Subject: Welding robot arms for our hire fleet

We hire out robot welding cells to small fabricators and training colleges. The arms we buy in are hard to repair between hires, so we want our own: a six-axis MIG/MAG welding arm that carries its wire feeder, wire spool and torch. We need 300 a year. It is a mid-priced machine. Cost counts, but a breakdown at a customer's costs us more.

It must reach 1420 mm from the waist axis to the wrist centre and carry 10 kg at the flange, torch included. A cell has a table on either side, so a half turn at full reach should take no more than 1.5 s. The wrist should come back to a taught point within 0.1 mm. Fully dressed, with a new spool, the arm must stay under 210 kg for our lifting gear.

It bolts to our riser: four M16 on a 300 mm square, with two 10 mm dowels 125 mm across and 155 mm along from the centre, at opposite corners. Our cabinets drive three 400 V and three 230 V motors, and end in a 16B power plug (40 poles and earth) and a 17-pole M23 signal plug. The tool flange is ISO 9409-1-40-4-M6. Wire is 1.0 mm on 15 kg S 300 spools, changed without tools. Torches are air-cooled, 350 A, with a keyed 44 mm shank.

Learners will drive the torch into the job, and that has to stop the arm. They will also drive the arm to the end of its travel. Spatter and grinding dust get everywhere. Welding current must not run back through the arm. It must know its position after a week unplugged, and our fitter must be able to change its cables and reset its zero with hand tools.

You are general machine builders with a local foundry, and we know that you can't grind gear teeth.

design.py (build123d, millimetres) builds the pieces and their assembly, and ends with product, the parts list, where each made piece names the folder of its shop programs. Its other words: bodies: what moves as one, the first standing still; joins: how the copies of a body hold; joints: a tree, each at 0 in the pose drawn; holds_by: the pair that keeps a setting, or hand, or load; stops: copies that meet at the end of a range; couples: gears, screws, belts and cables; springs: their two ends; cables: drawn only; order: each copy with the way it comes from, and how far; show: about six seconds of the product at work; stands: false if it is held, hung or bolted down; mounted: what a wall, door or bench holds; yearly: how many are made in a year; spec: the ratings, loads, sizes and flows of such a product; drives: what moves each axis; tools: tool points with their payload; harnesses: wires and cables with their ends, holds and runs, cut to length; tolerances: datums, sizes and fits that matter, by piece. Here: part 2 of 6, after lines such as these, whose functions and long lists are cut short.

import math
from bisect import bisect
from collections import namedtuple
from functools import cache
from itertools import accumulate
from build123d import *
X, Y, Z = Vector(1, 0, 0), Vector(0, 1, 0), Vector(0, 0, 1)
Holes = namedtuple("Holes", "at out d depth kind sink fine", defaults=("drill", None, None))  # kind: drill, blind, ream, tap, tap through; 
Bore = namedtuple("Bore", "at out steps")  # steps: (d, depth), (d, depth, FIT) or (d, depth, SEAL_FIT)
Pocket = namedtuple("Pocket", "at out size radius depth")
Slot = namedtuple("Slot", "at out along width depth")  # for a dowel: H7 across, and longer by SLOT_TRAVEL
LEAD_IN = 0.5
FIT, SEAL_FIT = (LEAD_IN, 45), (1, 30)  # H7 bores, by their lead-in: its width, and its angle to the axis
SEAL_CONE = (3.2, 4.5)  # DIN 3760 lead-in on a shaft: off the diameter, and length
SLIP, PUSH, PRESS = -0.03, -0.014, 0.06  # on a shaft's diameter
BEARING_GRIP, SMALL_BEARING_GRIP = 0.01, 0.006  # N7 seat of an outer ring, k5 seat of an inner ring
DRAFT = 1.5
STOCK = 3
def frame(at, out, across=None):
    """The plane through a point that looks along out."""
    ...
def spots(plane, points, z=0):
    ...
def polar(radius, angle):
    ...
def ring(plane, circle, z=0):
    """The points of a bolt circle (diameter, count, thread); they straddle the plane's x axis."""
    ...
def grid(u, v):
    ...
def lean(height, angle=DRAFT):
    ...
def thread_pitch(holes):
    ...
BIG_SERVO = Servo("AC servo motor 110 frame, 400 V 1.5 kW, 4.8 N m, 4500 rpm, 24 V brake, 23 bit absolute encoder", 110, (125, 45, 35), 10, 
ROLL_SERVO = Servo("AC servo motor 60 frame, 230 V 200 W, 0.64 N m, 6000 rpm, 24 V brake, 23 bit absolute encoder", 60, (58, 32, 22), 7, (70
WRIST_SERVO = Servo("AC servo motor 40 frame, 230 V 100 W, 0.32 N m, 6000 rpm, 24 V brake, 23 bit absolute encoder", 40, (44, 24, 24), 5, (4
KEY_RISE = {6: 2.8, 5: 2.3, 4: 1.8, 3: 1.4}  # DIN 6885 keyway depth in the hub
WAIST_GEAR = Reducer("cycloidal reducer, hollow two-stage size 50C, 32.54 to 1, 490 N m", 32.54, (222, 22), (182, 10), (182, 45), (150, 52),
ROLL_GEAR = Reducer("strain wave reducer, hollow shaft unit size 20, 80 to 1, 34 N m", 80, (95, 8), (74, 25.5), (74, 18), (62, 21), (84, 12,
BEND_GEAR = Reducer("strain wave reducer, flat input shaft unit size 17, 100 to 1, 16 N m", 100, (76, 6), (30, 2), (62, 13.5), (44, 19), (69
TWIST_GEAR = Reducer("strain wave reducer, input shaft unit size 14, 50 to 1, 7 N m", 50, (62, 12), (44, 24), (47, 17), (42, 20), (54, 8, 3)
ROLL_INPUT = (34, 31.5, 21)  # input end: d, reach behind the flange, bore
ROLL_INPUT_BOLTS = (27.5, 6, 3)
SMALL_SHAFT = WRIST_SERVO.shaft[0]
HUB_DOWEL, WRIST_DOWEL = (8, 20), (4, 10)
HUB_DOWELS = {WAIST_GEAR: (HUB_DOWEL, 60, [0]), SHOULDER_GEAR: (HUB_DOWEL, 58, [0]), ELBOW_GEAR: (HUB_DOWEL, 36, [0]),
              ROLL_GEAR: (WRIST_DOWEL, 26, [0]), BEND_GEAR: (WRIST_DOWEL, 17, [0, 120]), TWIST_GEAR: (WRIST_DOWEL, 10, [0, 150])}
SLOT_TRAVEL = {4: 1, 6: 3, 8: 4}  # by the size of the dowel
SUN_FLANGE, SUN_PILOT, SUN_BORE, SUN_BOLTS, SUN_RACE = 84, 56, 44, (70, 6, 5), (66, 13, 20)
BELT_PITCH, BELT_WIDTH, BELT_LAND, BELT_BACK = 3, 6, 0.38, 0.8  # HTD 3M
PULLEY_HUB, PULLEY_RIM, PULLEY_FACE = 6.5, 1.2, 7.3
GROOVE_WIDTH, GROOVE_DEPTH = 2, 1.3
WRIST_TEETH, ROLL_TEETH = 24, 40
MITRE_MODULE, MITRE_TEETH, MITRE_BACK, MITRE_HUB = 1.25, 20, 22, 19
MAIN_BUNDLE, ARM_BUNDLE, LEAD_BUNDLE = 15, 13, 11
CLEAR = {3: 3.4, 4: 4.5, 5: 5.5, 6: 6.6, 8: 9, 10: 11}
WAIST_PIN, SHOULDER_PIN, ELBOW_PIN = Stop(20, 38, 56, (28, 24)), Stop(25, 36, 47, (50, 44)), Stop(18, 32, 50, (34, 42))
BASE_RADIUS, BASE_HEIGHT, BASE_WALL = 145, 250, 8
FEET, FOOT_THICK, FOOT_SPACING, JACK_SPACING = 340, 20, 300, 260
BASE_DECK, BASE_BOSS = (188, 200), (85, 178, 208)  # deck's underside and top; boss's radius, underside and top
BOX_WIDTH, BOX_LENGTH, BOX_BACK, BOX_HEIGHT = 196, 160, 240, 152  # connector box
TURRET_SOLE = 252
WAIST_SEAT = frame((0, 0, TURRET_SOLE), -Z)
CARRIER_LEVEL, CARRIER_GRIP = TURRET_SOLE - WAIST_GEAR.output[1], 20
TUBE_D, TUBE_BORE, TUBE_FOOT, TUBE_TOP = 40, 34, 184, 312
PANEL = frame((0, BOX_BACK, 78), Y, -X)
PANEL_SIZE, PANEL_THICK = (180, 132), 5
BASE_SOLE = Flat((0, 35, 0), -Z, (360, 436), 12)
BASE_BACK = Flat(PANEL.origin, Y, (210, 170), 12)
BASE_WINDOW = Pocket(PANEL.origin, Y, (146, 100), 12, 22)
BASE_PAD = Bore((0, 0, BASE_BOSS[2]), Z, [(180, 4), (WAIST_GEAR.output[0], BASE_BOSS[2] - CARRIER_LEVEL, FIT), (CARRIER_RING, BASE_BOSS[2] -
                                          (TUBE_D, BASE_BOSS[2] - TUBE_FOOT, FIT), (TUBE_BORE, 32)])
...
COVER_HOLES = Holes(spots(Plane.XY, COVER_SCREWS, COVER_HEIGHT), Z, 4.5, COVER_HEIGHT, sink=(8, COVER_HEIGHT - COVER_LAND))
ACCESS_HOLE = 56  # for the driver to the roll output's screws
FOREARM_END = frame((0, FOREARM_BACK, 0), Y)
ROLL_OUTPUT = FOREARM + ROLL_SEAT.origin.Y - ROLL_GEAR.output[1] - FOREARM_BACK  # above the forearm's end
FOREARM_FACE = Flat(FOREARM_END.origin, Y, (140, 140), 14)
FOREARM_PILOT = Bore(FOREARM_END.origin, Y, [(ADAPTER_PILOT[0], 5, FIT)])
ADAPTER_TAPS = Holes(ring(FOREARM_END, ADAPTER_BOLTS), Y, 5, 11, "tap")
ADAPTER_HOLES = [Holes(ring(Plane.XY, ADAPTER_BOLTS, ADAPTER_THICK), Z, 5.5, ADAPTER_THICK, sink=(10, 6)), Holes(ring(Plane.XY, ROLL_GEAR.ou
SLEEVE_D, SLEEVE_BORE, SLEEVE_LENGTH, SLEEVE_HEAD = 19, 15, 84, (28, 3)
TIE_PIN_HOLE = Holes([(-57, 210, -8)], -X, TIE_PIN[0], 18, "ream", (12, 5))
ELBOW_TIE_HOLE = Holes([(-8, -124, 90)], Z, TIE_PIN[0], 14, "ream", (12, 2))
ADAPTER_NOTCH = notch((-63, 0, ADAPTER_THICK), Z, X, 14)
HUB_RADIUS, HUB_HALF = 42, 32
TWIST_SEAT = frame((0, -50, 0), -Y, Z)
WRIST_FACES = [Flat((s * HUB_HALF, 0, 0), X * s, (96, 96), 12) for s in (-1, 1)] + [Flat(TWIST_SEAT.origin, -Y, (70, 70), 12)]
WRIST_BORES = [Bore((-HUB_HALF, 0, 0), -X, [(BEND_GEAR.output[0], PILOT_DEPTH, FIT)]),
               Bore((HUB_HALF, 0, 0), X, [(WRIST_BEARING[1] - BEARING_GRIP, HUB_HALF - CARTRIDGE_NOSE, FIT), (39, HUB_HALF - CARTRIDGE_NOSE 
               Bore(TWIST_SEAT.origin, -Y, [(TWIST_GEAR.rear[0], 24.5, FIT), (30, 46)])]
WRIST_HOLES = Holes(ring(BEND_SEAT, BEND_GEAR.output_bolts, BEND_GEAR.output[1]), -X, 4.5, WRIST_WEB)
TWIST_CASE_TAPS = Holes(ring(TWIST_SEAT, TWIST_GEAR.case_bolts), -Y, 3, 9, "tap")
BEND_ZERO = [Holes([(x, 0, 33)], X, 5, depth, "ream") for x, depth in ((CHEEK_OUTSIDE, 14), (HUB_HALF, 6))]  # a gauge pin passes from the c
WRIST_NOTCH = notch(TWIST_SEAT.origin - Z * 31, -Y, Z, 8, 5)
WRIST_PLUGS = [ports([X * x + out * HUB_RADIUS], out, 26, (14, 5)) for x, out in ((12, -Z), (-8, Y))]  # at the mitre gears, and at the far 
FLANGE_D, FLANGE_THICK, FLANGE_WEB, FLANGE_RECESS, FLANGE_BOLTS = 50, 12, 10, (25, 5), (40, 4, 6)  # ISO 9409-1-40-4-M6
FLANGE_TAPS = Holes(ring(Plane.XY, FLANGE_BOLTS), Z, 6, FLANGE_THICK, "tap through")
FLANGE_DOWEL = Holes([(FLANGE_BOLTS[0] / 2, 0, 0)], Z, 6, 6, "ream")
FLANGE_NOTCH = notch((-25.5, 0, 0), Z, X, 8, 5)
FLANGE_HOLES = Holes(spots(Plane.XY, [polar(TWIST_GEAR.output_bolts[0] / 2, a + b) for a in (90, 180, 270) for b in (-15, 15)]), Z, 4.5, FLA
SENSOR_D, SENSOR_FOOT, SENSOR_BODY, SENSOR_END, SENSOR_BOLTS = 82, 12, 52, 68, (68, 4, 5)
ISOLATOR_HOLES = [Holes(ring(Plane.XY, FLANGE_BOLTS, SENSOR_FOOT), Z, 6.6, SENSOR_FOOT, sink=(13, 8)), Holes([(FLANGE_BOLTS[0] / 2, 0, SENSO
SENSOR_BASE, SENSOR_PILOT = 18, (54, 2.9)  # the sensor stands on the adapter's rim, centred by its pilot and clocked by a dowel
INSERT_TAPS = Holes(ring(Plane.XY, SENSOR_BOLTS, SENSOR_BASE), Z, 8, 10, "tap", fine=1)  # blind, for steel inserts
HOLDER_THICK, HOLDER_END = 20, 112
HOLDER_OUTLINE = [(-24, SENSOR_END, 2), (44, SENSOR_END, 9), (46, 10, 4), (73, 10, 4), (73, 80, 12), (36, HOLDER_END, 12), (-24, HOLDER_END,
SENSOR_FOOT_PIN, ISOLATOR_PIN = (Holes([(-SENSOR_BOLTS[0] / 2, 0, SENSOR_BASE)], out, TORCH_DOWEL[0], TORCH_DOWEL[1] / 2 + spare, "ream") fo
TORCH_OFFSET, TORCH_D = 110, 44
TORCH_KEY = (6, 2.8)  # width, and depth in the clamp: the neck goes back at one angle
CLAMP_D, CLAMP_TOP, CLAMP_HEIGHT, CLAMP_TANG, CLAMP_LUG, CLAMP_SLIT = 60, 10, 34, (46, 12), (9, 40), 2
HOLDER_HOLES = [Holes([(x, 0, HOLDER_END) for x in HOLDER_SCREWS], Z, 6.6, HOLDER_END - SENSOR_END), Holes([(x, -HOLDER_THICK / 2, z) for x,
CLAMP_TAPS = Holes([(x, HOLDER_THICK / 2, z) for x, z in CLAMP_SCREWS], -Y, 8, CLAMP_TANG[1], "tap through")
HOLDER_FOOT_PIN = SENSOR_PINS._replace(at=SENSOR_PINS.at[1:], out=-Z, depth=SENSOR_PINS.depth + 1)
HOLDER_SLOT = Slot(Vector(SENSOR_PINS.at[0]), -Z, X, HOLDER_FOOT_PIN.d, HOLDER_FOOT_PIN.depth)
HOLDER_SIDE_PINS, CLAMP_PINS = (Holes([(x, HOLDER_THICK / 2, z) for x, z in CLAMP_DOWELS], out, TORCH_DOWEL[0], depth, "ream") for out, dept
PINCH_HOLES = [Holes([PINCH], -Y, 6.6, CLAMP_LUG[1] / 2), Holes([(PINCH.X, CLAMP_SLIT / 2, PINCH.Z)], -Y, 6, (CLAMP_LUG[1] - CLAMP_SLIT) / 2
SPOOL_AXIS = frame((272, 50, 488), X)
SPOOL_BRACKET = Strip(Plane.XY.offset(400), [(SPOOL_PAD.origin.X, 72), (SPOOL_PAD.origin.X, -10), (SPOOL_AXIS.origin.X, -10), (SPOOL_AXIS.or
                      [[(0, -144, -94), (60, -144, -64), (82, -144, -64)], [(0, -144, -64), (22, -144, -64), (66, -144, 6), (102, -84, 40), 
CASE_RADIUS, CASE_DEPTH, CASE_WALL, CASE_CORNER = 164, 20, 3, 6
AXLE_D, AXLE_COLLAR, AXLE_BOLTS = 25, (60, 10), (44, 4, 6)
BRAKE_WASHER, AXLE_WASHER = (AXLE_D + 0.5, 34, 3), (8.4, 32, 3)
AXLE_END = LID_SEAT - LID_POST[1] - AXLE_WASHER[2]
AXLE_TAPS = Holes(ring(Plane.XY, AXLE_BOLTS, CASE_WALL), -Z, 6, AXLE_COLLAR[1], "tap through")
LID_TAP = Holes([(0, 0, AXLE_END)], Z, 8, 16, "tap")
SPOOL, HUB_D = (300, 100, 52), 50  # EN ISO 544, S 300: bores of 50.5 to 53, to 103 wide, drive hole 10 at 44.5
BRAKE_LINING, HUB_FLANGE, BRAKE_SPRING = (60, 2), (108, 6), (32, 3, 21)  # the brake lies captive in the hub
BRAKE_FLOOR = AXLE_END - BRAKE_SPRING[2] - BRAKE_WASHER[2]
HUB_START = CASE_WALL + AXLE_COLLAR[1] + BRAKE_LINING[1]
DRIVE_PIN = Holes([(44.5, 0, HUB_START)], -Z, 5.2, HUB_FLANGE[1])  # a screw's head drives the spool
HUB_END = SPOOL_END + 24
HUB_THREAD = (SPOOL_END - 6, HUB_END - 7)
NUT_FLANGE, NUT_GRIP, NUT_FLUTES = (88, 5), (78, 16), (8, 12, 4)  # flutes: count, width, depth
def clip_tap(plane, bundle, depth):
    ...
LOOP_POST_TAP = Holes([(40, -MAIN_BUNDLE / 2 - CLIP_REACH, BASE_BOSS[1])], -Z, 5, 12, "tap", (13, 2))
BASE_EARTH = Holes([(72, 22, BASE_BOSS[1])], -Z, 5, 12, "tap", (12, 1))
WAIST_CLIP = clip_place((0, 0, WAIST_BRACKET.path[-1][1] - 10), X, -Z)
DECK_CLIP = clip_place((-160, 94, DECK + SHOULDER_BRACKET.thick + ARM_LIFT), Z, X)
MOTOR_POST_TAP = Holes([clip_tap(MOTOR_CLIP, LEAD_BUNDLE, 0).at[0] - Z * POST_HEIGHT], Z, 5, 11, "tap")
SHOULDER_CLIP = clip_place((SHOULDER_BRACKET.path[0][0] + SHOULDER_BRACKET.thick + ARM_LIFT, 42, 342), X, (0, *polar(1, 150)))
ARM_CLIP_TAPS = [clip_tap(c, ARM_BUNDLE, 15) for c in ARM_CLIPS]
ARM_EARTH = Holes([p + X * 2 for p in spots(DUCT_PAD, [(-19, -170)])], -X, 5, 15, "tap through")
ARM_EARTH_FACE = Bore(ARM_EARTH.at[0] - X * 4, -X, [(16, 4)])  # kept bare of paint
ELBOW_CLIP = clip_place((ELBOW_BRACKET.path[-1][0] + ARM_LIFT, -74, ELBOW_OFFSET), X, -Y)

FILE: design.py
# ---------------------------------------------------------------- lofted bodies
def section(x, y0, y1, z0, z1, n, mid, slope, side):
    """The outline across X at x: y0 to y1 wide at height mid, z0 to z1 high. n: 2 an ellipse, 3 full, 6 nearly square; (above, below) if they differ. Both halves lean in from mid by slope, the draft."""
    y, half, edges = (y0 + y1) / 2, (y1 - y0) / 2, []
    for high, power in zip((z1 - mid, z0 - mid), n if isinstance(n, tuple) else (n, n)):
        if abs(high) < 1e-6:
            edges.append(Edge.make_line((x, y1, mid), (x, y0, mid)))
            continue
        lean = min(slope * abs(high), 0.6 * half)
        turns = [k * math.pi / 400 for k in range(401)]
        rise = [abs(math.sin(t)) ** (2 / power) if 0 < k < 400 else 0 for k, t in enumerate(turns)]
        fine = [Vector(x, y + (half - lean * r) * math.copysign(abs(math.cos(t)) ** (2 / power), math.cos(t)), mid + high * r) for t, r in zip(turns, rise)]
        run = [0, *accumulate((b - a).length for a, b in zip(fine, fine[1:]))]
        spots = [(bisect(run, s := run[-1] * k / 12) - 1, s) for k in range(1, 12)]
        points = [fine[0], *(fine[i] + (fine[i + 1] - fine[i]) * ((s - run[i]) / (run[i + 1] - run[i])) for i, s in spots), fine[-1]]
        ways = [Vector(0, -lean, way * high).normalized() * (run[-1] / 12) for way in (1, -1)]
        edges.append(Edge.make_spline(points, ways, parameters=list(range(13)), scale=False))
    return Wire([edges[side < 0], Edge.make_line((x, y0, mid), (x, y1, mid))] if side else edges)


def rounded(s, depth, how):
    """Rows that close the end s over depth: a "dome", a barrel about "y" or "z" (which narrows at its tip, for draft), or "flat" with an edge of that radius."""
    x, y0, y1, z0, z1, n, mid = s
    y, out = (y0 + y1) / 2, []
    for f in (0.12, 0.2, 0.3, 0.4, 0.5, 0.6, 0.7, 0.8, 0.87, 0.93, 0.97, 0.99, 1):
        fy, fz = {"dome": (f, f), "y": (1, f), "z": (f, 1 - (1 - f) ** 4 * 1.3), "flat": (1, 1)}[how]
        edge = abs(depth) * (1 - f) * (how == "flat")
        out.append((x + depth * (1 - math.sqrt(1 - f * f)), y + (y0 - y) * fy + edge, y + (y1 - y) * fy - edge, mid + (z0 - mid) * fz + edge, mid + (z1 - mid) * fz - edge, n, mid))
    return out


def even(rows):
    """Rows at even steps, on curves that pass through the given ones and never overshoot them: a loft through uneven sections bulges."""
    flat = [(*r[:5], *(r[5] if isinstance(r[5], tuple) else (r[5], r[5])), r[6]) for r in rows]
    steps = [math.hypot(b[0] - a[0], max(abs(v - u) for u, v in zip(a[1:5], b[1:5]))) for a, b in zip(flat, flat[1:])]
    rates = [[(v - u) / h for u, v in zip(a, b)] for a, b, h in zip(flat, flat[1:], steps)]
    slopes = [rates[0], *([2 * p * q / (p + q) if p * q > 0 else 0 for p, q in zip(a, b)] for a, b in zip(rates, rates[1:])), rates[-1]]
    out, count = [], min(max(round(sum(steps) / 15), 20), 40)
    for i in range(count):
        s, k = i * sum(steps) / (count - 1), 0
        while k < len(steps) - 1 and s > steps[k]:
            s, k = s - steps[k], k + 1
        t, h = s / steps[k], steps[k]
        r = [(1 + 2 * t) * (1 - t) ** 2 * a + t * (1 - t) ** 2 * h * p + t * t * (3 - 2 * t) * b + t * t * (t - 1) * h * q for a, b, p, q in zip(flat[k], flat[k + 1], slopes[k], slopes[k + 1])]
        out.append((*r[:5], (r[5], r[6]), r[7]))
    return out


def laid(rows, wall, start, end, past):
    rows = [(*r[:5], r[5] if len(r) > 5 else 2.5, r[6] if len(r) > 6 else (r[3] + r[4]) / 2) for r in rows]
    if wall:
        slope = lambda k, i: (rows[min(k + 1, len(rows) - 1)][i] - rows[max(k - 1, 0)][i]) / (rows[min(k + 1, len(rows) - 1)][0] - rows[max(k - 1, 0)][0])
        rows = [(r[0], *(r[i] + wall * math.hypot(1, slope(k, i)) * (1 if i % 2 else -1) for i in range(1, 5)), *r[5:]) for k, r in enumerate(rows)]
    for way, how in ((1, start), (-1, end)):
        first, rest = (rows[0], rows[1:]) if way > 0 else (rows[-1], rows[-2::-1])
        first = (first[0] + way * (wall if how else -past * bool(wall)), *first[1:])
        rows = ((rounded(first, way * max(how[0] - wall, 1), how[1]) if how else [first]) + rest)[::way]
    return even(rows)


def body(rows, wall=0.0, start=None, end=None, side=0, past=1.0, draft=1.5, at=Plane.XY):
    """A smooth solid along X through rows (x, y0, y1, z0, z1, n, mid); n and mid may be left off; mid = z0 (a flat bottom) is for solid bodies with square or dome ends only.
    start, end: (depth, "dome", "y", "z" or "flat") closes that end inside the first or last x, round or with an edge radius, and the next row lies further in than depth; None cuts it square and leaves it open.
    With wall: the room inside, which runs past an open end. side: 1 or -1 gives only what lies above or below mid; a room then reaches 1 past it, so that a half shell is the one less the other. at: where X, Y and Z lie."""
    rows = [(*r[:6], r[6] - side * bool(wall)) for r in laid(rows, wall, start, end, past)]
    near = [(rows[max(k - 1, 0)], rows[min(k + 1, len(rows) - 1)]) for k in range(len(rows))]
    steep = [min(math.hypot(1, max(abs(b[1] - a[1]), abs(b[2] - a[2])) / (b[0] - a[0])), 4) for a, b in near]
    return Solid.make_loft([at * section(*r, math.tan(math.radians(draft)) * s, side) for r, s in zip(rows, steep)])


# ---------------------------------------------------------------- features
def outline(points):
    """A closed sketch through (x, y) or (x, y, corner radius)."""
    with BuildSketch() as sketch:
        with BuildLine():
            Polyline([p[:2] for p in points], close=True)
        make_face()
        for x, y, radius in (p for p in points if len(p) > 2):
            fillet(sketch.vertices().sort_by_distance((x, y, 0))[0], radius)
    face = sketch.face()
    return face if face.normal_at().Z > 0 else -face


def turned(profile, plane=Plane.XY):
    """The profile (r, z) revolved about the plane's z axis."""
    with BuildPart() as part:
        revolve(Plane(plane.origin, x_dir=plane.x_dir, z_dir=-plane.y_dir) * outline(profile), Axis(plane.origin, plane.z_dir))
    return part.part


def rod(d, start, end, plane=Plane.XY, hole=0):
    return turned([(hole / 2, start), (d / 2, start), (d / 2, end), (hole / 2, end)], plane)


def slab(plane, size, radius, height, taper=0):
    with BuildPart() as part:
        with BuildSketch(plane):
            if 2 * radius == min(size):
                SlotOverall(max(size), min(size), rotation=90 * (size[1] > size[0]))
            else:
                RectangleRounded(*size, radius) if radius else Rectangle(*size)
        extrude(amount=height, taper=taper)
    return part.part


def ridge(plane, size, radius, below, above):
    """A rib or lug across the parting plane, with draft to both sides."""
    with BuildPart() as part:
        add(slab(plane, size, radius, above, DRAFT))
        add(slab(Plane(plane.origin, x_dir=plane.x_dir, z_dir=-plane.z_dir), size, radius, below, DRAFT))
    return part.part


def roof(at, out, pull, reach):
    """What lies beyond the machining stock of a face that stands along the pull: the stock has draft to both sides."""
    crest = 1.5 + lean(reach)
    with BuildPart() as part:
        extrude(Plane(at, x_dir=pull, z_dir=pull.cross(out)) * outline([(-reach, 1.5), (0, crest), (reach, 1.5), (reach, 20), (-reach, 20)]), reach, both=True)
    return part.part


def blend(part, solid, radius):
    """Adds the solid, with a fillet where it meets the part."""
    before = part.part
    add(solid)
    seam = new_edges(before, solid, combined=part.part).filter_by(lambda e: all(s.shell().distance_to(e @ 0.5) < 0.01 for s in (before, solid)))
    fillet(seam, radius)


def creases(part, hollow):
    """The part's sharp edges: the hollow ones, or those that stand out."""
    sides = {}
    for face in part.faces():
        for edge in face.edges():
            sides.setdefault(edge, []).append(face.normal_at(edge @ 0.5))
    return ShapeList(edge for edge, out in sides.items() if out[0].get_angle(out[-1]) > 40 and part.is_inside(edge @ 0.5 + (out[0] - out[-1]) / 20) == hollow)


def hole_profile(h):
    top = [(0, 0), (h.sink[0] / 2, 0), (h.sink[0] / 2, -h.sink[1]), (h.d / 2, -h.sink[1])] if h.sink else [(0, 0), (h.d / 2, 0)]
    if h.kind == "ream" and h.d > 13:  # the drill's point stays under the reamed length
        return top + [(h.d / 2, -h.depth), (h.d / 2 - 0.25, -h.depth), (h.d / 2 - 0.25, -h.depth - 0.6), (0, -h.depth - 0.6 - (h.d / 2 - 0.25) * math.tan(math.radians(20)))]
    if h.kind == "blind":
        return top + [(h.d / 2, -h.depth - 0.6), (0, -h.depth - 0.6 - h.d / 2 * math.tan(math.radians(20)))]
    if h.kind != "tap":
        return top + [(h.d / 2, -h.depth), (0, -h.depth)]
    core, floor = round(h.d - thread_pitch(h) + 0.01, 1) / 2, h.depth + 3 * thread_pitch(h)
    return top + [(h.d / 2, -h.depth), (core, -h.depth), (core, -floor), (0, -floor - core * math.tan(math.radians(20)))]


def drill(*patterns):
    add([turned(hole_profile(h), Plane(p, z_dir=h.out)) for h in patterns for p in h.at], mode=Mode.SUBTRACT)


def bore(*bores):
    for b in bores:
        profile, level = [(0, 0)], 0
        for d, depth, *fit in b.steps:
            lead_in = [p for width, angle in fit for p in ((d / 2 + width, -level), (d / 2, -level - width / math.tan(math.radians(angle))))]
            profile += lead_in or [(d / 2, -level)]
            profile.append((d / 2, -depth))
            level = depth
        add(turned(profile + [(0, -level)], frame(b.at, b.out)), mode=Mode.SUBTRACT)


def skim(*flats):
    for f in flats:
        add(slab(frame(f.at, f.out), f.size, 0, f.height), mode=Mode.SUBTRACT)


def pocket(*pockets):
    for p in pockets:
        add(slab(frame(p.at, p.out), p.size, p.radius, -p.depth), mode=Mode.SUBTRACT)


def slot(*slots):
    for s in slots:
        mouth, wide, travel = frame(s.at, -s.out, s.along), s.width + 2 * LEAD_IN, SLOT_TRAVEL[s.width]
        add(slab(mouth, (s.width + travel, s.width), s.width / 2, s.depth), mode=Mode.SUBTRACT)
        add(slab(mouth, (wide + travel, wide), wide / 2, 2 * LEAD_IN, 45), mode=Mode.SUBTRACT)


def through(taps, thick, plane=Plane.XY):
    """The clearance holes, in the plane's coordinates, of a piece that lies on these threads."""
    out = plane.to_local_coords(plane.origin + taps.out)
    return Holes([plane.to_local_coords(Vector(p)) + out * thick for p in taps.at], out, CLEAR[taps.d], thick)


def hub_dowels(gear, seat=None):
    """The dowel holes in a reducer's output or, given the reducer's seat, in the link that is screwed to it."""
    plane, ((d, length), radius, angles) = seat or Plane.XY, HUB_DOWELS[gear]
    points = spots(plane, [polar(radius, a) for a in angles], gear.output[1])
    return Holes(points, -plane.z_dir if seat else Z, d, length / 2 + bool(seat), "ream")


def hub_slot(gear, seat):
    """The slot for a reducer's single dowel; it points at the pilot's centre."""
    hole = hub_dowels(gear, seat)
    return Slot(hole.at[0], hole.out, seat.x_dir, hole.d, hole.depth)


def folded(strip):
    points = [Vector(*p) for p in strip.path]
    ways = [(b - a).normalized() for a, b in zip(points, points[1:])]
    under, over = [], []
    for p, a, b in zip(points, ways[:1] + ways, ways + ways[-1:]):
        q, turn = p + Z.cross(a + b) * (strip.thick / (1 + a.dot(b))), a.cross(b).Z
        radii = [(strip.radius + strip.thick * (turn * side > 0),) if abs(turn) > 1e-6 else () for side in (1, -1)]
        under.append((p.X, p.Y, *radii[0]))
        over.append((q.X, q.Y, *radii[1]))
    with BuildPart() as part:
        extrude(strip.plane * outline(under + over[::-1]), strip.width / 2, both=True)
        if strip.edges:
            with BuildPart(mode=Mode.INTERSECT):
                for start, along, stations in zip(points, ways, strip.edges):
                    leg = strip.plane.location * Plane(start, x_dir=along, z_dir=along.cross(Z)).location
                    extrude(leg * outline([(s, low) for s, low, _ in stations] + [(s, high) for s, _, high in stations[::-1]]), strip.radius + strip.thick + 1, both=True)
    return part.part


def involute_teeth(teeth, module=MODULE, backlash=BACKLASH):
    pitch = module * teeth / 2
    base, root, tip = pitch * math.cos(math.radians(20)), pitch - 1.25 * module, pitch + module
    unwound = lambda r: math.degrees(math.tan(math.acos(base / r)) - math.acos(base / r))
    half = lambda r: 90 / teeth - math.degrees(backlash / 2 / pitch) + unwound(pitch) - unwound(max(r, base))
    radii = [root + (tip - root) * k / 5 for k in range(6)]
    with BuildSketch() as sketch:
        with BuildLine():
            for k in range(teeth):
                rise, fall = ([polar(r, 360 * k / teeth + side * half(r)) for r in radii] for side in (-1, 1))
                Spline(rise)
                Line(rise[-1], fall[-1])
                Spline(fall[::-1])
                Line(fall[0], polar(root, 360 * (k + 1) / teeth - half(root)))
        make_face()
    return sketch.sketch


# ---------------------------------------------------------------- castings
BASE_SLOT, ARM_SLOTS = hub_slot(WAIST_GEAR, WAIST_SEAT), [hub_slot(h.gear, h.seat) for h in ARM_HUBS]
WRIST_DOWELS = hub_dowels(BEND_GEAR, BEND_SEAT)


@cache
def base_skin():
    r, top, (boss, _, boss_top) = BASE_RADIUS, BASE_DECK[1], BASE_BOSS
    inner = r - BASE_WALL
    with BuildPart() as base:
        add(turned([(0, 0), (r + 11, 0), (r + 11, FOOT_THICK), (r + lean(BASE_HEIGHT - FOOT_THICK), FOOT_THICK, 4), (r, BASE_HEIGHT, 3), (0, BASE_HEIGHT)]))
        with BuildSketch(Plane.XY.offset(-STOCK)) as feet:
            Rectangle(FEET, FEET)
            with PolarLocations(FEET / 2, 4):
                Rectangle(24, FEET - 120, mode=Mode.SUBTRACT)
            fillet(feet.vertices().sort_by_distance((0, 0, -STOCK))[-4:], 16)
        extrude(amount=FOOT_THICK + STOCK, taper=DRAFT)
        with BuildPart():  # connector box
            add(slab(frame((0, BOX_BACK + 6 - BOX_LENGTH / 2, -STOCK), Z), (BOX_WIDTH + 4, BOX_LENGTH), 10, BOX_HEIGHT + STOCK, DRAFT))
            fillet(edges().group_by(Axis.Z)[-1], 6)
        add(slab(frame((0, WAIST_STOP.at[0][1] - 2, BOX_HEIGHT - 2), Z), STOP_BOSS, 16, STOP_BOSS_TOP - BOX_HEIGHT + 2, DRAFT))
        for angle in (45, 135, 225, 315):  # gussets to the feet
            turn = Rot(0, 0, angle)
            loft([turn * Pos(0, 0, z) * outline([(inner, -w), (reach, -w, 3), (reach, w, 3), (inner, w)]) for z, reach, w in ((FOOT_THICK - 2, 194, 8), (100, r + 1, 5))], ruled=True)
        add(turned([(0, boss_top), (boss, boss_top), (boss + 2, top, 3), (inner - 8, top, 8), (inner - 6, BASE_HEIGHT + 1), (0, BASE_HEIGHT + 1)]), mode=Mode.SUBTRACT)
    return base.part


@cache
def base_cores():
    under, (boss, boss_under, _), inner = BASE_DECK[0], BASE_BOSS, BASE_RADIUS - BASE_WALL
    (ledge, level), box = FLOOR_LEDGE, (0, BOX_BACK - 10 - BOX_LENGTH / 2)
    mouth = FLOOR[0] - ledge
    with BuildPart() as core:
        add(slab(frame((*box, level), Z), (BOX_WIDTH - 15, BOX_LENGTH), 12, BOX_HEIGHT - BASE_WALL - level, DRAFT))
        fillet(core.edges().group_by(Axis.Z)[-1], 6)
        fillet(core.edges().group_by(Axis.Z)[0], 2)
        add(ridge(frame((*FLOOR_MIDDLE, -STOCK), Z), [s - 2 * ledge for s in FLOOR_BOX], 12, 40, level + STOCK + 1))
        add(turned([(0, -STOCK - 40), (mouth - 2, -STOCK - 40), (mouth, -STOCK), (mouth - lean(level + STOCK), level), (inner + 6, level, 2),
                    (inner + 1, under, 10), (boss + 4, under, 4), (boss, boss_under, 4), (0, boss_under)]))
        add(slab(frame((GALLERY.X + GALLERY_RIB[0] / 2, GALLERY.Y, under + 1), -Z), GALLERY_RIB, 3, under + 2 - boss_under, DRAFT), mode=Mode.SUBTRACT)
    return [core.part]


def make_base():
    with BuildPart() as base:
        add(base_skin())
        add(base_cores(), mode=Mode.SUBTRACT)
        skim(BASE_SOLE, BASE_BACK)
        pocket(BASE_WINDOW, BASE_NOTCH, *FLOOR_POCKETS)
        bore(BASE_PAD, FLOOR_BORE)
        slot(BASE_SLOT)
        drill(ANCHOR_HOLES, JACK_HOLES, FOOT_DOWELS, CARRIER_HOLES, PANEL_TAPS, WAIST_STOP, LOOP_POST_TAP, BASE_EARTH, FLOOR_TAPS, WAIST_DRAIN)
        drill(*GALLERY_HOLES)
    return base.part


@cache
def turret_skin():
    left, (front, back, low, high, wide) = BARREL_LEFT - STOCK, STOP_LUG
    with BuildPart() as turret:
        add(turned([(0, TURRET_SOLE - 8), (BASE_RADIUS, TURRET_SOLE - 8), (BASE_RADIUS, DECK - 6), (BASE_RADIUS - 14, DECK + 8), (0, DECK + 8)], frame((0, 0, 0), Z, Y)))
        add([roof((0, 0, TURRET_SOLE), -Z, X, 150), roof((0, 0, DECK), Z, X, 150)], mode=Mode.SUBTRACT)
        blend(turret, body(PEDESTAL, at=UPRIGHT), 6)
        blend(turret, turned([(0, left), (BARREL_RADIUS - lean(left), left, 5), (BARREL_RADIUS, 0), (BARREL_RADIUS - lean(BARREL_RIGHT), BARREL_RIGHT, 8), (0, BARREL_RIGHT)], SHOULDER_AXIS), 10)
        add(ridge(frame((0, (front + back) / 2, (low + high) / 2), X), (back - front, high - low), 6, wide / 2, wide / 2))
        for side in (-1, 1):
            loft([Plane.YZ.offset(side * x) * outline([(y, TURRET_SOLE + gap, 3), (back + 8, TURRET_SOLE + gap), (back + 8, high - gap), (y, high - gap, 3)])
                  for x, y, gap in ((wide / 2 - 1, front + 2, 1), (LUG_ROOT / 2, back - 1, 2))], ruled=True)
        add(slab(SPOOL_PAD.offset(-32), (72, 46), 8, 32 + STOCK, DRAFT))
        add(slab(RIM_RIB.offset(-50), (32, 13), 4, 50, DRAFT))
        add(slab(frame(SHOULDER_STOP.at[0] + (60, -8, 3), -X), (72, 86), 20, 60 + STOCK, DRAFT))
    return turret.part


@cache
def turret_cores():
    """The gear room with the pedestal's hollow, and the barrel's hollow; each with its prints."""
    radius, ceiling = GEAR_ROOM
    with BuildPart() as waist:
        add(turned([(0, TURRET_SOLE - 70), (radius, TURRET_SOLE - 67), (radius, ceiling, 5), (0, ceiling)], frame((0, 0, 0), Z, Y)))
        add(body(PEDESTAL_ROOM, at=UPRIGHT))
    seat, motor = SHOULDER_SEAT.origin.X - STOCK, SHOULDER_MOTOR.origin.X + STOCK
    barrel = turned([(0, BARREL_LEFT - 30), (89, BARREL_LEFT - 30), (90, BARREL_LEFT), (90, seat, 3), (76.5, seat), (76.5, -6, 6), (17, -6), (17, motor),
                     (74, motor, 3), (74, BARREL_RIGHT - 2), (73, BARREL_RIGHT + 25), (0, BARREL_RIGHT + 25)], SHOULDER_AXIS)
    return [waist.part, barrel]


def make_turret():
    with BuildPart() as turret:
        add(turret_skin())
        add(turret_cores(), mode=Mode.SUBTRACT)
        skim(DECK_FACE, SHOULDER_FACE, SPOOL_FACE)
        pocket(*TURRET_NOTCHES)
        bore(TURRET_UNDERSIDE, WAIST_BORE, WAIST_SEAL_BORE, WAIST_MOTOR_BORE, SHOULDER_BORE, SHOULDER_MOTOR_BORE)
        drill(WAIST_CASE_TAPS, WAIST_MOTOR_TAPS, SHOULDER_CASE_TAPS, SHOULDER_MOTOR_TAPS, SHOULDER_STOP, SPOOL_TAPS, WAIST_BRACKET_TAPS, SHOULDER_BRACKET_TAPS, MOTOR_POST_TAP, *TURRET_PLUGS, SHOULDER_DRAIN)
    return turret.part


@cache
def lower_arm_skin():
    with BuildPart() as arm:
        add(body(ARM_ROWS, at=UPRIGHT, **ARM_ENDS))
        add(slab(DUCT_PAD.offset(-16), [s + 4 for s in DUCT_PAD_SIZE], 30, 16, 7))
        for hub, face in zip(ARM_HUBS, ARM_FACES):
            depth = face.at.X - ARM_PARTING - 4
            add(turned([(0, STOCK), (hub.boss / 2, STOCK, 4), (hub.boss / 2 + lean(depth + STOCK), -depth), (0, -depth)], frame(face.at, X, Z)))
        for pad in NOTCH_PADS:
            add(slab(pad.offset(-22), (24, 36), 5, 22, 3))
        for side in (-1, 1):
            ear = frame((ARM_PARTING, 0, 0), X) * outline([(side * y, *rest) for y, *rest in EAR])
            extrude(ear, EAR_THICK[0], taper=DRAFT)
            extrude(-ear, EAR_THICK[1], taper=DRAFT)
    return arm.part


@cache
def lower_arm_cores():
    with BuildPart() as core:
        add(body(ARM_ROOM, at=UPRIGHT))
        for z in CORE_WINDOWS:
            add(slab(frame((ARM_PARTING - 10, 0, z), -X), CORE_WINDOW, 12, 70, DRAFT))
    return [core.part, *[turned([(0, STOCK), (hub.pocket / 2 - 2, STOCK, 5), (hub.pocket / 2 - 2 - lean(95), 95), (0, 95)], web) for hub, web in zip(ARM_HUBS, ARM_WEBS)]]

def make_lower_arm():
    with BuildPart() as arm:
        add(lower_arm_skin())
        add(lower_arm_cores(), mode=Mode.SUBTRACT)
        skim(*ARM_FACES)
        pocket(*ARM_NOTCHES)
        bore(*ARM_PILOTS, *ARM_POCKETS, ARM_EARTH_FACE)
        slot(*ARM_SLOTS)
        drill(*ARM_BOLT_HOLES, *ARM_CAP_TAPS, DUCT_TAPS, *ARM_CLIP_TAPS, ARM_EARTH, PACKAGE_TAP)
    return arm.part


@cache
def elbow_housing_skin():
    left, right = ELBOW_LEFT - STOCK, ELBOW_RIGHT + STOCK
    with BuildPart() as housing:
        add(body(NOSE_ROWS, at=LENGTHWISE))
        add(roof(NOSE_FACE.at, -Y, X, 70), mode=Mode.SUBTRACT)
        blend(housing, turned([(0, left), (ELBOW_RADIUS - lean(left), left, 5), (ELBOW_RADIUS, 0), (ELBOW_RADIUS - lean(right), right, 14), (0, right)], frame((0, 0, 0), X)), 10)
        add(slab(HATCH.offset(-62), [s + 4 for s in HATCH_SIZE], 18, 62 + STOCK, DRAFT))
        for seat in ELBOW_STOPS.at:
            add(turned([(0, STOCK), (16, STOCK), (16 + lean(70), -70), (0, -70)], frame(seat, -X)))
        for y in FEEDER_PADS:
            add(ridge(frame((0, y, FEEDER_SEAT + STOCK - 18), X), (FEEDER_PAD_SIZE[1], 36), 4, FEEDER_PAD_SIZE[0] / 2, FEEDER_PAD_SIZE[0] / 2))
    return housing.part


@cache
def elbow_housing_cores():
    with BuildPart() as nose:
        add(body(NOSE_ROOM, at=LENGTHWISE))
        add(turned([(0, -24), (34, -24), (34, 50), (0, 52)], ROLL_SEAT))
        add(slab(HATCH.offset(-45), (180, 62), 12, 75, DRAFT))
        add([turned([(0, 0), (16, 0), (15, -ELBOW_PIN.seated - 9, 5), (0, -ELBOW_PIN.seated - 9)], frame(seat, -X)) for seat in ELBOW_STOPS.at], mode=Mode.SUBTRACT)
    seat = ELBOW_SEAT.origin.X - STOCK
    barrel = turned([(0, ELBOW_LEFT - 30), (64, ELBOW_LEFT - 30), (65, ELBOW_LEFT), (65, seat, 3), (53, seat), (53, -36), (70, -30, 6), (70, 38, 8), (17, 38),
                     (16, ELBOW_RIGHT + 30), (0, ELBOW_RIGHT + 30)], frame((0, 0, 0), X))
    return [nose.part, barrel]


def make_elbow_housing():
    with BuildPart() as housing:
        add(elbow_housing_skin())
        add(elbow_housing_cores(), mode=Mode.SUBTRACT)
        skim(ELBOW_FACE, ELBOW_MOTOR_FACE, NOSE_FACE, HATCH_FACE, *FEEDER_FACES)
        pocket(*HATCH_POCKETS, *ELBOW_NOTCHES)
        bore(ELBOW_BORE, ELBOW_MOTOR_BORE, ROLL_BORE)
        drill(ELBOW_CASE_TAPS, ELBOW_MOTOR_TAPS, ROLL_CASE_TAPS, MOUNT_TAPS, HATCH_TAPS, ELBOW_STOPS, FEEDER_TAPS, OUTLET, ELBOW_PLUGS, NOSE_HOLE, ELBOW_TIE_HOLE)
    return housing.part


@cache
def forearm_skin():
    reach = CROTCH[-1][1]
    with BuildPart() as forearm:
        with BuildSketch(frame((0, COVER_SPAN / 2, 0), X)):
            SlotCenterToCenter(COVER_SPAN, 2 * CHEEK_RADIUS)
        extrude(amount=CHEEK_OUTSIDE + 6, both=True)
        wide, narrow = CHEEK_OUTSIDE + 2 + lean(reach), CHEEK_OUTSIDE + 2
        extrude(Plane.XZ * outline([(wide, 0), (narrow, reach), (-narrow, reach), (-wide, 0), (-narrow, -reach), (narrow, -reach)]), FOREARM_BACK, both=True, mode=Mode.INTERSECT)
        add(body(FOREARM_ROWS, at=ALONG))
        add(roof(FOREARM_END.origin, Y, Z, 70), mode=Mode.SUBTRACT)
        with BuildPart(mode=Mode.SUBTRACT):  # the fork's gap
            gap, flared = CHEEK_INSIDE, CHEEK_INSIDE + lean(reach)
            extrude(Plane.YZ * outline(CROTCH + [(-reach, reach), (-reach, -reach)] + [(y, -z) for y, z in CROTCH[:0:-1]]), CHEEK_OUTSIDE, both=True)
            extrude(Plane.XZ * outline([(gap, 0), (flared, reach), (-flared, reach), (-gap, 0), (-flared, -reach), (flared, -reach)]), FOREARM_BACK, both=True, mode=Mode.INTERSECT)
    return forearm.part


@cache
def forearm_cores():
    with BuildPart() as core:
        add(body(FOREARM_ROOM, at=ALONG))
        add(turned([(0, 34), (ACCESS_HOLE / 2, 36), (ACCESS_HOLE / 2, 90), (0, 90)], frame((0, 0, 0), Y, Z)))
    return [core.part]


def make_forearm():
    with BuildPart() as forearm:
        add(forearm_skin())
        add(forearm_cores(), mode=Mode.SUBTRACT)
        skim(FOREARM_FACE)
        pocket(*CHEEK_FACES, *MOTOR_WINDOWS)
        bore(BEND_BORE, CARTRIDGE_BORE, FOREARM_PILOT)
        drill(BEND_CASE_TAPS, CARTRIDGE_TAPS, *MOTOR_PLATE_TAPS, *COVER_TAPS, ADAPTER_TAPS, TIE_PIN_HOLE, BEND_ZERO[0])
    return forearm.part


def dome(inset, start):
    with BuildPart() as part:
        with BuildSketch(Plane.XY.offset(start)):
            with Locations((COVER_SPAN / 2, 0)):
                SlotCenterToCenter(COVER_SPAN, 2 * (CHEEK_RADIUS - 0.5 - inset - start * math.tan(math.radians(COVER_SLOPE))))
        extrude(amount=COVER_HEIGHT - inset - start, taper=COVER_SLOPE)
        fillet(part.edges().group_by(Axis.Z)[-1], 16 - inset)
    return part.part


def side_cover_skin():
    return dome(0, -COVER_STOCK)


def side_cover_cores():
    with BuildPart() as core:
        add(dome(COVER_WALL, -COVER_STOCK))
        for spot in COVER_SCREWS:
            add(turned([(0, -3), (6.4, -3), (7.2, COVER_HEIGHT), (0, COVER_HEIGHT)], frame((*spot, 0), Z)), mode=Mode.SUBTRACT)
        add(slab(frame((COVER_SPAN / 2 - 5, 0, -COVER_STOCK), -Z), (COVER_SPAN + 44, 50), 24, 20, 3))
    return [core.part]


def make_side_cover():
    with BuildPart() as cover:
        add(side_cover_skin())
        add(side_cover_cores(), mode=Mode.SUBTRACT)
        skim(COVER_FACE)
        drill(COVER_HOLES)
    return cover.part


@cache
def wrist_body_skin():
    half = HUB_HALF + 5
    with BuildPart() as wrist:
        add(turned([(0, -half), (HUB_RADIUS - 9, -half), (HUB_RADIUS, 9 - half, 8), (HUB_RADIUS, half - 9, 8), (HUB_RADIUS - 9, half), (0, half)], frame((0, 0, 0), X)))
        add(rod(TWIST_GEAR.flange[0], -40, 5, TWIST_SEAT))
        add([roof(f.at, f.out, Z, 48) for f in WRIST_FACES], mode=Mode.SUBTRACT)
    return wrist.part


def wrist_body_cores():
    with BuildPart() as core:
        add(turned([(0, -16), (15, -16, 4), (15, HUB_HALF + 26), (0, HUB_HALF + 27)], frame((0, 0, 0), X)))
        add(turned([(0, -46), (13, -46), (13, -22), (20, -22, 3), (20, 26), (0, 27)], TWIST_SEAT))
    return [core.part]


def make_wrist_body():
    with BuildPart() as wrist:
        add(wrist_body_skin())
        add(wrist_body_cores(), mode=Mode.SUBTRACT)
        skim(*WRIST_FACES)
        bore(*WRIST_BORES)
        pocket(WRIST_NOTCH)
        drill(WRIST_HOLES, WRIST_DOWELS, TWIST_CASE_TAPS, BEND_ZERO[1], *WRIST_PLUGS)
    return wrist.part


# ---------------------------------------------------------------- turned pieces
def stepped(*steps, edge=LEAD_IN, inside=False):
    """The outside or the bore of a turned piece from (d, from, to), with a chamfer on every edge that stands out. A step without length ends a cone."""
    way, points = -1 if inside else 1, []
    for k, (d, start, end) in enumerate(steps):
        if start == end:
            points.append((d / 2, end))
            continue
        proud = [not 0 <= j < len(steps) or way * (d - steps[j][0]) > 2 * edge and steps[j][1] < steps[j][2] for j in (k - 1, k + 1)]
        ramp = 2 * edge * (k > 0 and abs(d - steps[k - 1][0]) < 2 * edge)
        points += [(d / 2 - way * edge, start), (d / 2, start + edge)] if proud[0] and d else [(d / 2, start + ramp)]
        points += [(d / 2, end - edge), (d / 2 - way * edge, end)] if proud[1] and d else [(d / 2, end)]
    return points


def seal_track(d, start, end):
    """The steps of a shaft whose end goes into a lip seal."""
    return [(d, start, end - SEAL_CONE[1]), (d - SEAL_CONE[0], end, end)]


CARTRIDGE_END = CHEEK_OUTSIDE + CARTRIDGE_FLANGE[1]
RETAINER_BORE, RETAINER_THICK = 14, 1
PULLEY_START = CARTRIDGE_END + RETAINER_THICK + 0.5
PULLEY_END = PULLEY_START + PULLEY_HUB + 2 * PULLEY_RIM + PULLEY_FACE
SHAFT_BEARINGS = (CARTRIDGE_NOSE + WRIST_BEARING[2], CARTRIDGE_END - SHAFT_BEARING[2])
Round = namedtuple("Round", "outside inside")  # each a list of (d, from, to)
CABLE_TUBE = Round([(TUBE_D + PRESS, TUBE_FOOT, CARRIER_LEVEL), *seal_track(TUBE_D, CARRIER_LEVEL, TUBE_TOP)], [(TUBE_BORE, TUBE_FOOT, TUBE_TOP)])
CENTRE_SEAT = GEAR_ROOM[1] - CENTRE_GEAR_LEVEL
CENTRE_TOP = CENTRE_SEAT + CENTRE_BEARING[2]
CENTRE_GEAR = Round([(MODULE * (CENTRE_TEETH + 2), 0, CENTRE_GEAR_WIDTH), (CENTRE_BEARING[0] + 4, CENTRE_GEAR_WIDTH, CENTRE_SEAT), (CENTRE_BEARING[0] + BEARING_GRIP, CENTRE_SEAT, CENTRE_TOP)],
                    [(SUN_PILOT, 0, 6), (SUN_BORE, 6, CENTRE_TOP)])
CENTRE_GEAR_HOLES = Holes(ring(Plane.XY, SUN_BOLTS, CENTRE_GEAR_WIDTH), Z, 5.5, CENTRE_GEAR_WIDTH, sink=(9.5, 6))
PINION = Round([(MODULE * (PINION_TEETH + 2), 0, PINION_WIDTH), (PINION_HUB[0], PINION_WIDTH, PINION_HUB[1])], [(BIG_SERVO.shaft[0], 0, PINION_HUB[1])])
ROLL_PULLEY_TOP = ROLL_PULLEY_HUB[1] - ROLL_PULLEY_PILOT + ROLL_PULLEY_FACE
ROLL_PULLEY = Round([(ROLL_PULLEY_HUB[0], -ROLL_PULLEY_PILOT, ROLL_PULLEY_TOP - ROLL_PULLEY_FACE), (ROLL_TEETH * BELT_PITCH / math.pi - 2 * BELT_LAND, ROLL_PULLEY_TOP - ROLL_PULLEY_FACE, ROLL_PULLEY_TOP)],
                    [(ROLL_INPUT[0], -ROLL_PULLEY_PILOT, 0), (ROLL_INPUT[2], 0, ROLL_PULLEY_TOP)])
ROLL_PULLEY_HOLES = Holes(ring(Plane.XY, ROLL_INPUT_BOLTS, ROLL_PULLEY_TOP), Z, 3.4, ROLL_PULLEY_TOP)
ADAPTER = Round([(ADAPTER_PILOT[0] + SLIP, -ADAPTER_PILOT[1], 0), (FOREARM_D, 0, ADAPTER_THICK)],
                [(SLEEVE_D, -ADAPTER_PILOT[1], ROLL_OUTPUT), (ROLL_GEAR.output[0], ROLL_OUTPUT, ROLL_OUTPUT + 2), (ROLL_GEAR.front[0] + 4, ROLL_OUTPUT + 2, ADAPTER_THICK)])
ADAPTER_SLOT = hub_slot(ROLL_GEAR, frame((0, 0, ROLL_OUTPUT + ROLL_GEAR.output[1]), -Z))
SLEEVE = Round([(SLEEVE_HEAD[0], -SLEEVE_HEAD[1], 0), (SLEEVE_D + 2 * SLIP, 0, 14), (SLEEVE_D - 0.4, 14, SLEEVE_LENGTH)], [(SLEEVE_BORE, -SLEEVE_HEAD[1], SLEEVE_LENGTH)])
# Each bearing is tight on one ring only. The wrist bearing floats on the nose, as the bend reducer locates the wrist.
CARTRIDGE_NECK = CARTRIDGE_NOSE + WRIST_BEARING[2] + 1
CARTRIDGE = Round([(WRIST_BEARING[0] + PUSH, CARTRIDGE_NOSE, CARTRIDGE_NECK), (WRIST_BEARING[0] + 3, CARTRIDGE_NECK, 34), (CARTRIDGE_D + SLIP, 34, CHEEK_OUTSIDE), (CARTRIDGE_FLANGE[0], CHEEK_OUTSIDE, CARTRIDGE_END)],
                  [(13, CARTRIDGE_NOSE, SHAFT_BEARINGS[0]), (SHAFT_BEARING[1] - PUSH, SHAFT_BEARINGS[0], CARTRIDGE_END)])
CARTRIDGE_HOLES = Holes(ring(Plane.XY, CARTRIDGE_BOLTS, CARTRIDGE_END), Z, 3.4, CARTRIDGE_FLANGE[1])
SPACER_LENGTH = SHAFT_BEARINGS[1] - SHAFT_BEARINGS[0] - SHAFT_BEARING[2]
SPACER = Round([(SHAFT_BEARING[1] - 0.2, 0, SPACER_LENGTH)], [(12.5, 0, SPACER_LENGTH)])
BEVEL_SHAFT = Round([(SMALL_SHAFT + SLIP, 10, MITRE_BACK), (10, MITRE_BACK, SHAFT_BEARINGS[0]), (SMALL_SHAFT + SMALL_BEARING_GRIP, SHAFT_BEARINGS[0], CARTRIDGE_END), (SMALL_SHAFT + SLIP, CARTRIDGE_END, PULLEY_END)], [(0, 10, PULLEY_END)])
SHAFT_KEY = (WRIST_SERVO.key, 8)  # JIS B 1301: 8 mm servo shafts, pulleys and gears are sold with this width
KEY_SEATS = [Pocket((SMALL_SHAFT / 2, 0, z), X, SHAFT_KEY, SHAFT_KEY[0] / 2, 1.8) for z in (MITRE_BACK - 6, PULLEY_START + 8)]
TOOL_FLANGE = Round([(FLANGE_D, -FLANGE_THICK, 0)], [(TWIST_GEAR.output[0], -FLANGE_THICK, -FLANGE_WEB), (12, -FLANGE_WEB, -FLANGE_RECESS[1]), (FLANGE_RECESS[0], -FLANGE_RECESS[1], 0)])
FLANGE_HUB_DOWELS = Holes([(p.X, p.Y, -FLANGE_RECESS[1]) for p in hub_dowels(TWIST_GEAR).at], Z, WRIST_DOWEL[0], FLANGE_WEB - FLANGE_RECESS[1] + 1, "ream")
ISOLATOR = Round([(FLANGE_RECESS[0] + SLIP, -4, 0), (SENSOR_D - 6, 0, 3), (SENSOR_D, 3, SENSOR_BASE)], [(16, -4, SENSOR_FOOT), (SENSOR_PILOT[0], SENSOR_FOOT, SENSOR_BASE)])
AXLE = Round([(AXLE_COLLAR[0], CASE_WALL, CASE_WALL + AXLE_COLLAR[1]), (AXLE_D - 0.1, CASE_WALL + AXLE_COLLAR[1], AXLE_END)], [(0, CASE_WALL, AXLE_END)])
SPOOL_HUB = Round([(HUB_FLANGE[0], HUB_START, HUB_START + HUB_FLANGE[1]), (HUB_D, HUB_START + HUB_FLANGE[1], HUB_THREAD[1]), (HUB_D - 9, HUB_END - 1, HUB_END)],
                  [(AXLE_D, HUB_START, BRAKE_FLOOR), (BRAKE_WASHER[1] + 1, BRAKE_FLOOR, HUB_END)])
SPOOL_NUT = Round([(NUT_FLANGE[0], 0, NUT_FLANGE[1]), (NUT_GRIP[0], NUT_FLANGE[1], NUT_GRIP[1])], [(HUB_D, 0, NUT_GRIP[1])])


def blank(piece):
    return turned(stepped(*piece.outside) + stepped(*piece.inside, inside=True)[::-1])


def stop_pin(stop):
    return Round([(stop.d + SLIP, -stop.seated, stop.free)], [(0, -stop.seated, stop.free)])


def make_waist_stop_pin():
    return blank(stop_pin(WAIST_PIN))


def make_shoulder_stop_pin():
    return blank(stop_pin(SHOULDER_PIN))


def make_elbow_stop_pin():
    return blank(stop_pin(ELBOW_PIN))


def make_cable_tube():
    return blank(CABLE_TUBE)


def make_centre_gear():
    with BuildPart() as gear:
        extrude(involute_teeth(CENTRE_TEETH), CENTRE_TOP, dir=Z)
        add(blank(CENTRE_GEAR), mode=Mode.INTERSECT)
        drill(CENTRE_GEAR_HOLES)
    return gear.part


def keyway(servo, start, end, play=0):
    reach = servo.shaft[0] / 2 + KEY_RISE[servo.key] - play
    return slab(frame((reach / 2, 0, start), Z), (reach, servo.key), 0, end - start)


def make_waist_pinion():
    with BuildPart() as pinion:
        extrude(involute_teeth(PINION_TEETH), PINION_HUB[1], dir=Z)
        add(blank(PINION), mode=Mode.INTERSECT)
        add(keyway(BIG_SERVO, 0, PINION_HUB[1]), mode=Mode.SUBTRACT)
    return pinion.part


def belt_grooves(teeth, start, width):
    with BuildPart() as grooves:
        with BuildSketch(Plane.XY.offset(start)):
            with PolarLocations(teeth * BELT_PITCH / (2 * math.pi) - BELT_LAND - GROOVE_DEPTH + 2, teeth):
                SlotOverall(4, GROOVE_WIDTH)
        extrude(amount=width)
    return grooves.part


def make_roll_pulley():
    with BuildPart() as pulley:
        add(blank(ROLL_PULLEY))
        add(belt_grooves(ROLL_TEETH, ROLL_PULLEY_TOP - ROLL_PULLEY_FACE, ROLL_PULLEY_FACE), mode=Mode.SUBTRACT)
        drill(ROLL_PULLEY_HOLES)
    return pulley.part


def make_forearm_adapter():
    with BuildPart() as adapter:
        add(blank(ADAPTER))
        pocket(ADAPTER_NOTCH)
        slot(ADAPTER_SLOT)
        drill(*ADAPTER_HOLES)
    return adapter.part


def make_wire_sleeve():
    return blank(SLEEVE)


def make_bevel_cartridge():
    with BuildPart() as cartridge:
        add(blank(CARTRIDGE))
        drill(CARTRIDGE_HOLES)
    return cartridge.part


def make_bearing_spacer():
    return blank(SPACER)


def make_bevel_shaft():
    with BuildPart() as shaft:
        add(blank(BEVEL_SHAFT))
        pocket(*KEY_SEATS)
    return shaft.part


def make_tool_flange():
    with BuildPart() as flange:
        add(blank(TOOL_FLANGE))
        pocket(FLANGE_NOTCH)
        drill(FLANGE_TAPS, FLANGE_DOWEL, FLANGE_HOLES, FLANGE_HUB_DOWELS)
    return flange.part


def make_sensor_adapter():
    with BuildPart() as adapter:
        add(blank(ISOLATOR))
        drill(*ISOLATOR_HOLES, INSERT_TAPS, ISOLATOR_PIN)
    return adapter.part


def make_spool_axle():
    with BuildPart() as axle:
        add(blank(AXLE))
        drill(AXLE_TAPS, LID_TAP)
    return axle.part


def make_spool_hub():
    with BuildPart() as hub:
        add(blank(SPOOL_HUB))
        drill(DRIVE_PIN)
    return hub.part


def make_spool_nut():
    count, width, depth = NUT_FLUTES
    with BuildPart() as nut:
        add(turned(stepped(*SPOOL_NUT.outside) + [(HUB_D / 2, NUT_GRIP[1]), (HUB_D / 2, 0)]))
        with BuildSketch(Plane.XY.offset(NUT_FLANGE[1])):
            with PolarLocations(NUT_GRIP[0] / 2 - depth + width, count):
                SlotOverall(2 * width, width)
        extrude(amount=NUT_GRIP[1], mode=Mode.SUBTRACT)
    return nut.part


# ---------------------------------------------------------------- milled pieces
MOUNT_SEAT = ROLL_MOTOR.origin.X - MOUNT_LEDGE + MOUNT_GAP
MOUNT_HALF = [(-30, 31, 4), (MOUNT_SEAT, 31, 3.5), (MOUNT_SEAT, MOUNT_SPAN / 2 + 8), (MOUNT_SEAT + MOUNT_EAR, MOUNT_SPAN / 2 + 8), (MOUNT_SEAT + MOUNT_EAR, 32, 3.5), (31, 27, 3.5)]
MOUNT_OUTLINE = MOUNT_HALF + [(x, -y, *r) for x, y, *r in MOUNT_HALF[::-1]]
MOUNT_BORE = Bore((0, 0, 0), -Z, [(ROLL_SERVO.pilot[0], MOUNT_THICK, FIT)])
MOUNT_MOTOR_TAPS = Holes(ring(Plane.XY, ROLL_SERVO.bolts), -Z, 5, MOUNT_THICK, "tap through")
JACK_TAPS = through(MOUNT_TAPS, MOUNT_GAP + MOUNT_EAR, ROLL_MOTOR)._replace(d=BELT_JACK[0], depth=MOUNT_EAR, kind="tap through")


def make_roll_motor_mount():
    with BuildPart() as mount:
        extrude(outline(MOUNT_OUTLINE), MOUNT_THICK)
        bore(MOUNT_BORE)
        drill(MOUNT_MOTOR_TAPS, JACK_TAPS)
    return mount.part


def make_torch_holder():
    with BuildPart() as holder:
        extrude(Plane.XZ * outline(HOLDER_OUTLINE), HOLDER_THICK / 2, both=True)
        slot(HOLDER_SLOT)
        drill(*HOLDER_HOLES, HOLDER_FOOT_PIN, HOLDER_SIDE_PINS)
    return holder.part


def clamp_outline():
    with BuildSketch() as sketch:
        with Locations((TORCH_OFFSET, 0)):
            Circle(CLAMP_D / 2)
            Rectangle(CLAMP_D / 2 + CLAMP_LUG[0], CLAMP_LUG[1], align=(Align.MIN, Align.CENTER))
        with Locations((CLAMP_TANG[0], HOLDER_THICK / 2)):
            Rectangle(TORCH_OFFSET - CLAMP_TANG[0], CLAMP_TANG[1], align=(Align.MIN, Align.MIN))
        fillet(sketch.vertices().filter_by(lambda v: CLAMP_TANG[0] + 1 < v.X < TORCH_OFFSET + CLAMP_D / 2), 6.5)
        fillet(sketch.vertices().filter_by(lambda v: not CLAMP_TANG[0] + 1 < v.X < TORCH_OFFSET + CLAMP_D / 2), 3)
    return sketch.face()

CLAMP_BORE = Bore((TORCH_OFFSET, 0, CLAMP_TOP + CLAMP_HEIGHT), Z, [(TORCH_D, CLAMP_HEIGHT, FIT)])


def torch_key(play):
    reach = TORCH_D / 2 + TORCH_KEY[1] - play
    return slab(frame((TORCH_OFFSET - reach + 5, 0, CLAMP_TOP), Z), (10, TORCH_KEY[0]), 0, CLAMP_HEIGHT)


def make_torch_clamp():
    with BuildPart() as clamp:
        extrude(Plane.XY.offset(CLAMP_TOP) * clamp_outline(), CLAMP_HEIGHT, dir=Z)
        bore(CLAMP_BORE)
        with Locations((TORCH_OFFSET, 0, CLAMP_TOP)):
            Box(CLAMP_D, CLAMP_SLIT, CLAMP_HEIGHT, align=(Align.MIN, Align.CENTER, Align.MIN), mode=Mode.SUBTRACT)
        add(torch_key(0), mode=Mode.SUBTRACT)
        drill(CLAMP_TAPS, CLAMP_PINS, *PINCH_HOLES)
    return clamp.part


# ---------------------------------------------------------------- sheet pieces
POWER_TAPS = Holes([(POWER_SOCKET[0] + u, POWER_SOCKET[1] + v, PANEL_THICK) for u, v in grid(*POWER_SCREWS)], Z, 4, PANEL_THICK, "tap through")
SIGNAL_TAPS = Holes([(SIGNAL_SOCKET[0] + u, SIGNAL_SOCKET[1] + v, PANEL_THICK) for u, v in grid(*SIGNAL_SCREWS)], Z, 3, PANEL_THICK, "tap through")
SHELF_THREADS = [SHELF_TAPS, BOARD_TAPS, POST_TAP, BATTERY_TAPS, EARTH_TAPS]
WAIST_CLIP_TAP = clip_tap(WAIST_CLIP, MAIN_BUNDLE, WAIST_BRACKET.thick)
SHOULDER_CLIP_TAPS = [clip_tap(c, ARM_BUNDLE, SHOULDER_BRACKET.thick) for c in (DECK_CLIP, SHOULDER_CLIP)]
ELBOW_CLIP_TAP = clip_tap(ELBOW_CLIP, ARM_BUNDLE, ELBOW_BRACKET.thick)
HATCH_THREADS = [Holes([(*GLAND_SPOT, HATCH_THICK)], Z, GLAND_THREAD, HATCH_THICK, "tap through"), ELBOW_BRACKET_TAPS._replace(at=[HATCH.to_local_coords(Vector(p)) for p in ELBOW_BRACKET_TAPS.at], out=Z)]
AXLE_SCREWS = Holes(ring(SPOOL_AXIS, AXLE_BOLTS), -X, 6, 0)
SPOOL_BRACKET_HOLES = [through(h, SPOOL_BRACKET.thick) for h in (SPOOL_TAPS, AXLE_SCREWS)] + [Holes([SPOOL_AXIS.origin], X, 11, SPOOL_BRACKET.thick)]  # the last clears the case's gate


def make_connector_plate():
    with BuildPart() as plate:
        with BuildSketch():
            RectangleRounded(*PANEL_SIZE, 8)
            with Locations(POWER_SOCKET):
                RectangleRounded(*POWER_CUTOUT, 3, mode=Mode.SUBTRACT)
            with Locations(SIGNAL_SOCKET):
                Circle(SIGNAL_CUTOUT / 2, mode=Mode.SUBTRACT)
        extrude(amount=PANEL_THICK)
        drill(through(PANEL_TAPS, PANEL_THICK, PANEL), through(SHELF_TAPS, PANEL_THICK, PANEL), POWER_TAPS, SIGNAL_TAPS)
    return plate.part


def floor_outline(inset):
    with BuildSketch() as sketch:
        Circle(FLOOR[0] - inset)
        with Locations(FLOOR_MIDDLE):
            RectangleRounded(*[s - 2 * inset for s in FLOOR_BOX], FLOOR_POCKETS[0].radius - inset)
        fillet(sketch.vertices().filter_by(lambda v: FLOOR[0] / 2 < v.Y < FLOOR[0]), 1)
    return sketch.face()


def make_floor_plate():
    with BuildPart() as plate:
        extrude(Plane.XY.offset(FLOOR_SEAT) * floor_outline(0.5), FLOOR_THICK, dir=-Z)
        drill(through(FLOOR_TAPS, FLOOR_THICK))
    return plate.part


def make_floor_gasket():
    width, thick = FLOOR_GASKET
    with BuildPart() as gasket:
        with BuildSketch(Plane.XY.offset(FLOOR_SEAT)):
            add(floor_outline(FLOOR_LAND + 0.5))
            add(floor_outline(FLOOR_LAND + 0.5 + width), mode=Mode.SUBTRACT)
        extrude(amount=thick)
    return gasket.part


def make_board_shelf():
    with BuildPart() as shelf:
        add(folded(SHELF))
        drill(*SHELF_THREADS)
    return shelf.part


def make_waist_cable_bracket():
    with BuildPart() as bracket:
        add(folded(WAIST_BRACKET))
        drill(through(WAIST_BRACKET_TAPS, WAIST_BRACKET.thick), WAIST_CLIP_TAP)
    return bracket.part


def make_shoulder_cable_bracket():
    with BuildPart() as bracket:
        add(folded(SHOULDER_BRACKET))
        drill(through(SHOULDER_BRACKET_TAPS, SHOULDER_BRACKET.thick), *SHOULDER_CLIP_TAPS)
    return bracket.part


def make_elbow_cable_bracket():
    with BuildPart() as bracket:
        add(folded(ELBOW_BRACKET))
        drill(through(ELBOW_BRACKET_TAPS, ELBOW_BRACKET.thick), ELBOW_CLIP_TAP)
    return bracket.part


def make_cable_duct():
    with BuildPart() as duct:
        add(folded(DUCT))
        drill(through(DUCT_TAPS, DUCT.thick))
    return duct.part


def hub_cap(bolts):
    with BuildPart() as cap:
        with BuildSketch():
            Circle((bolts[0] + CAP_LAND) / 2)
        extrude(amount=CAP_THICK)
        drill(Holes(ring(Plane.XY, bolts, CAP_THICK), Z, CLEAR[bolts[2]], CAP_THICK))
    return cap.part


def make_shoulder_cap():
    return hub_cap(CAP_BOLTS[0])


def make_elbow_cap():
    return hub_cap(CAP_BOLTS[1])


def make_elbow_cover():
    with BuildPart() as cover:
        add(slab(Plane.XY, HATCH_SIZE, 16, HATCH_THICK))
        drill(through(HATCH_TAPS, HATCH_THICK, HATCH), Holes(spots(Plane.XY, ELBOW_STOP_SPOTS, HATCH_THICK), Z, ELBOW_PIN.d + 1, HATCH_THICK), *HATCH_THREADS)
    return cover.part


MOTOR_PLATE_THREADS = Holes(ring(Plane.XY, WRIST_SERVO.bolts, MOTOR_PLATE[2]), Z, 4, MOTOR_PLATE[2], "tap through")
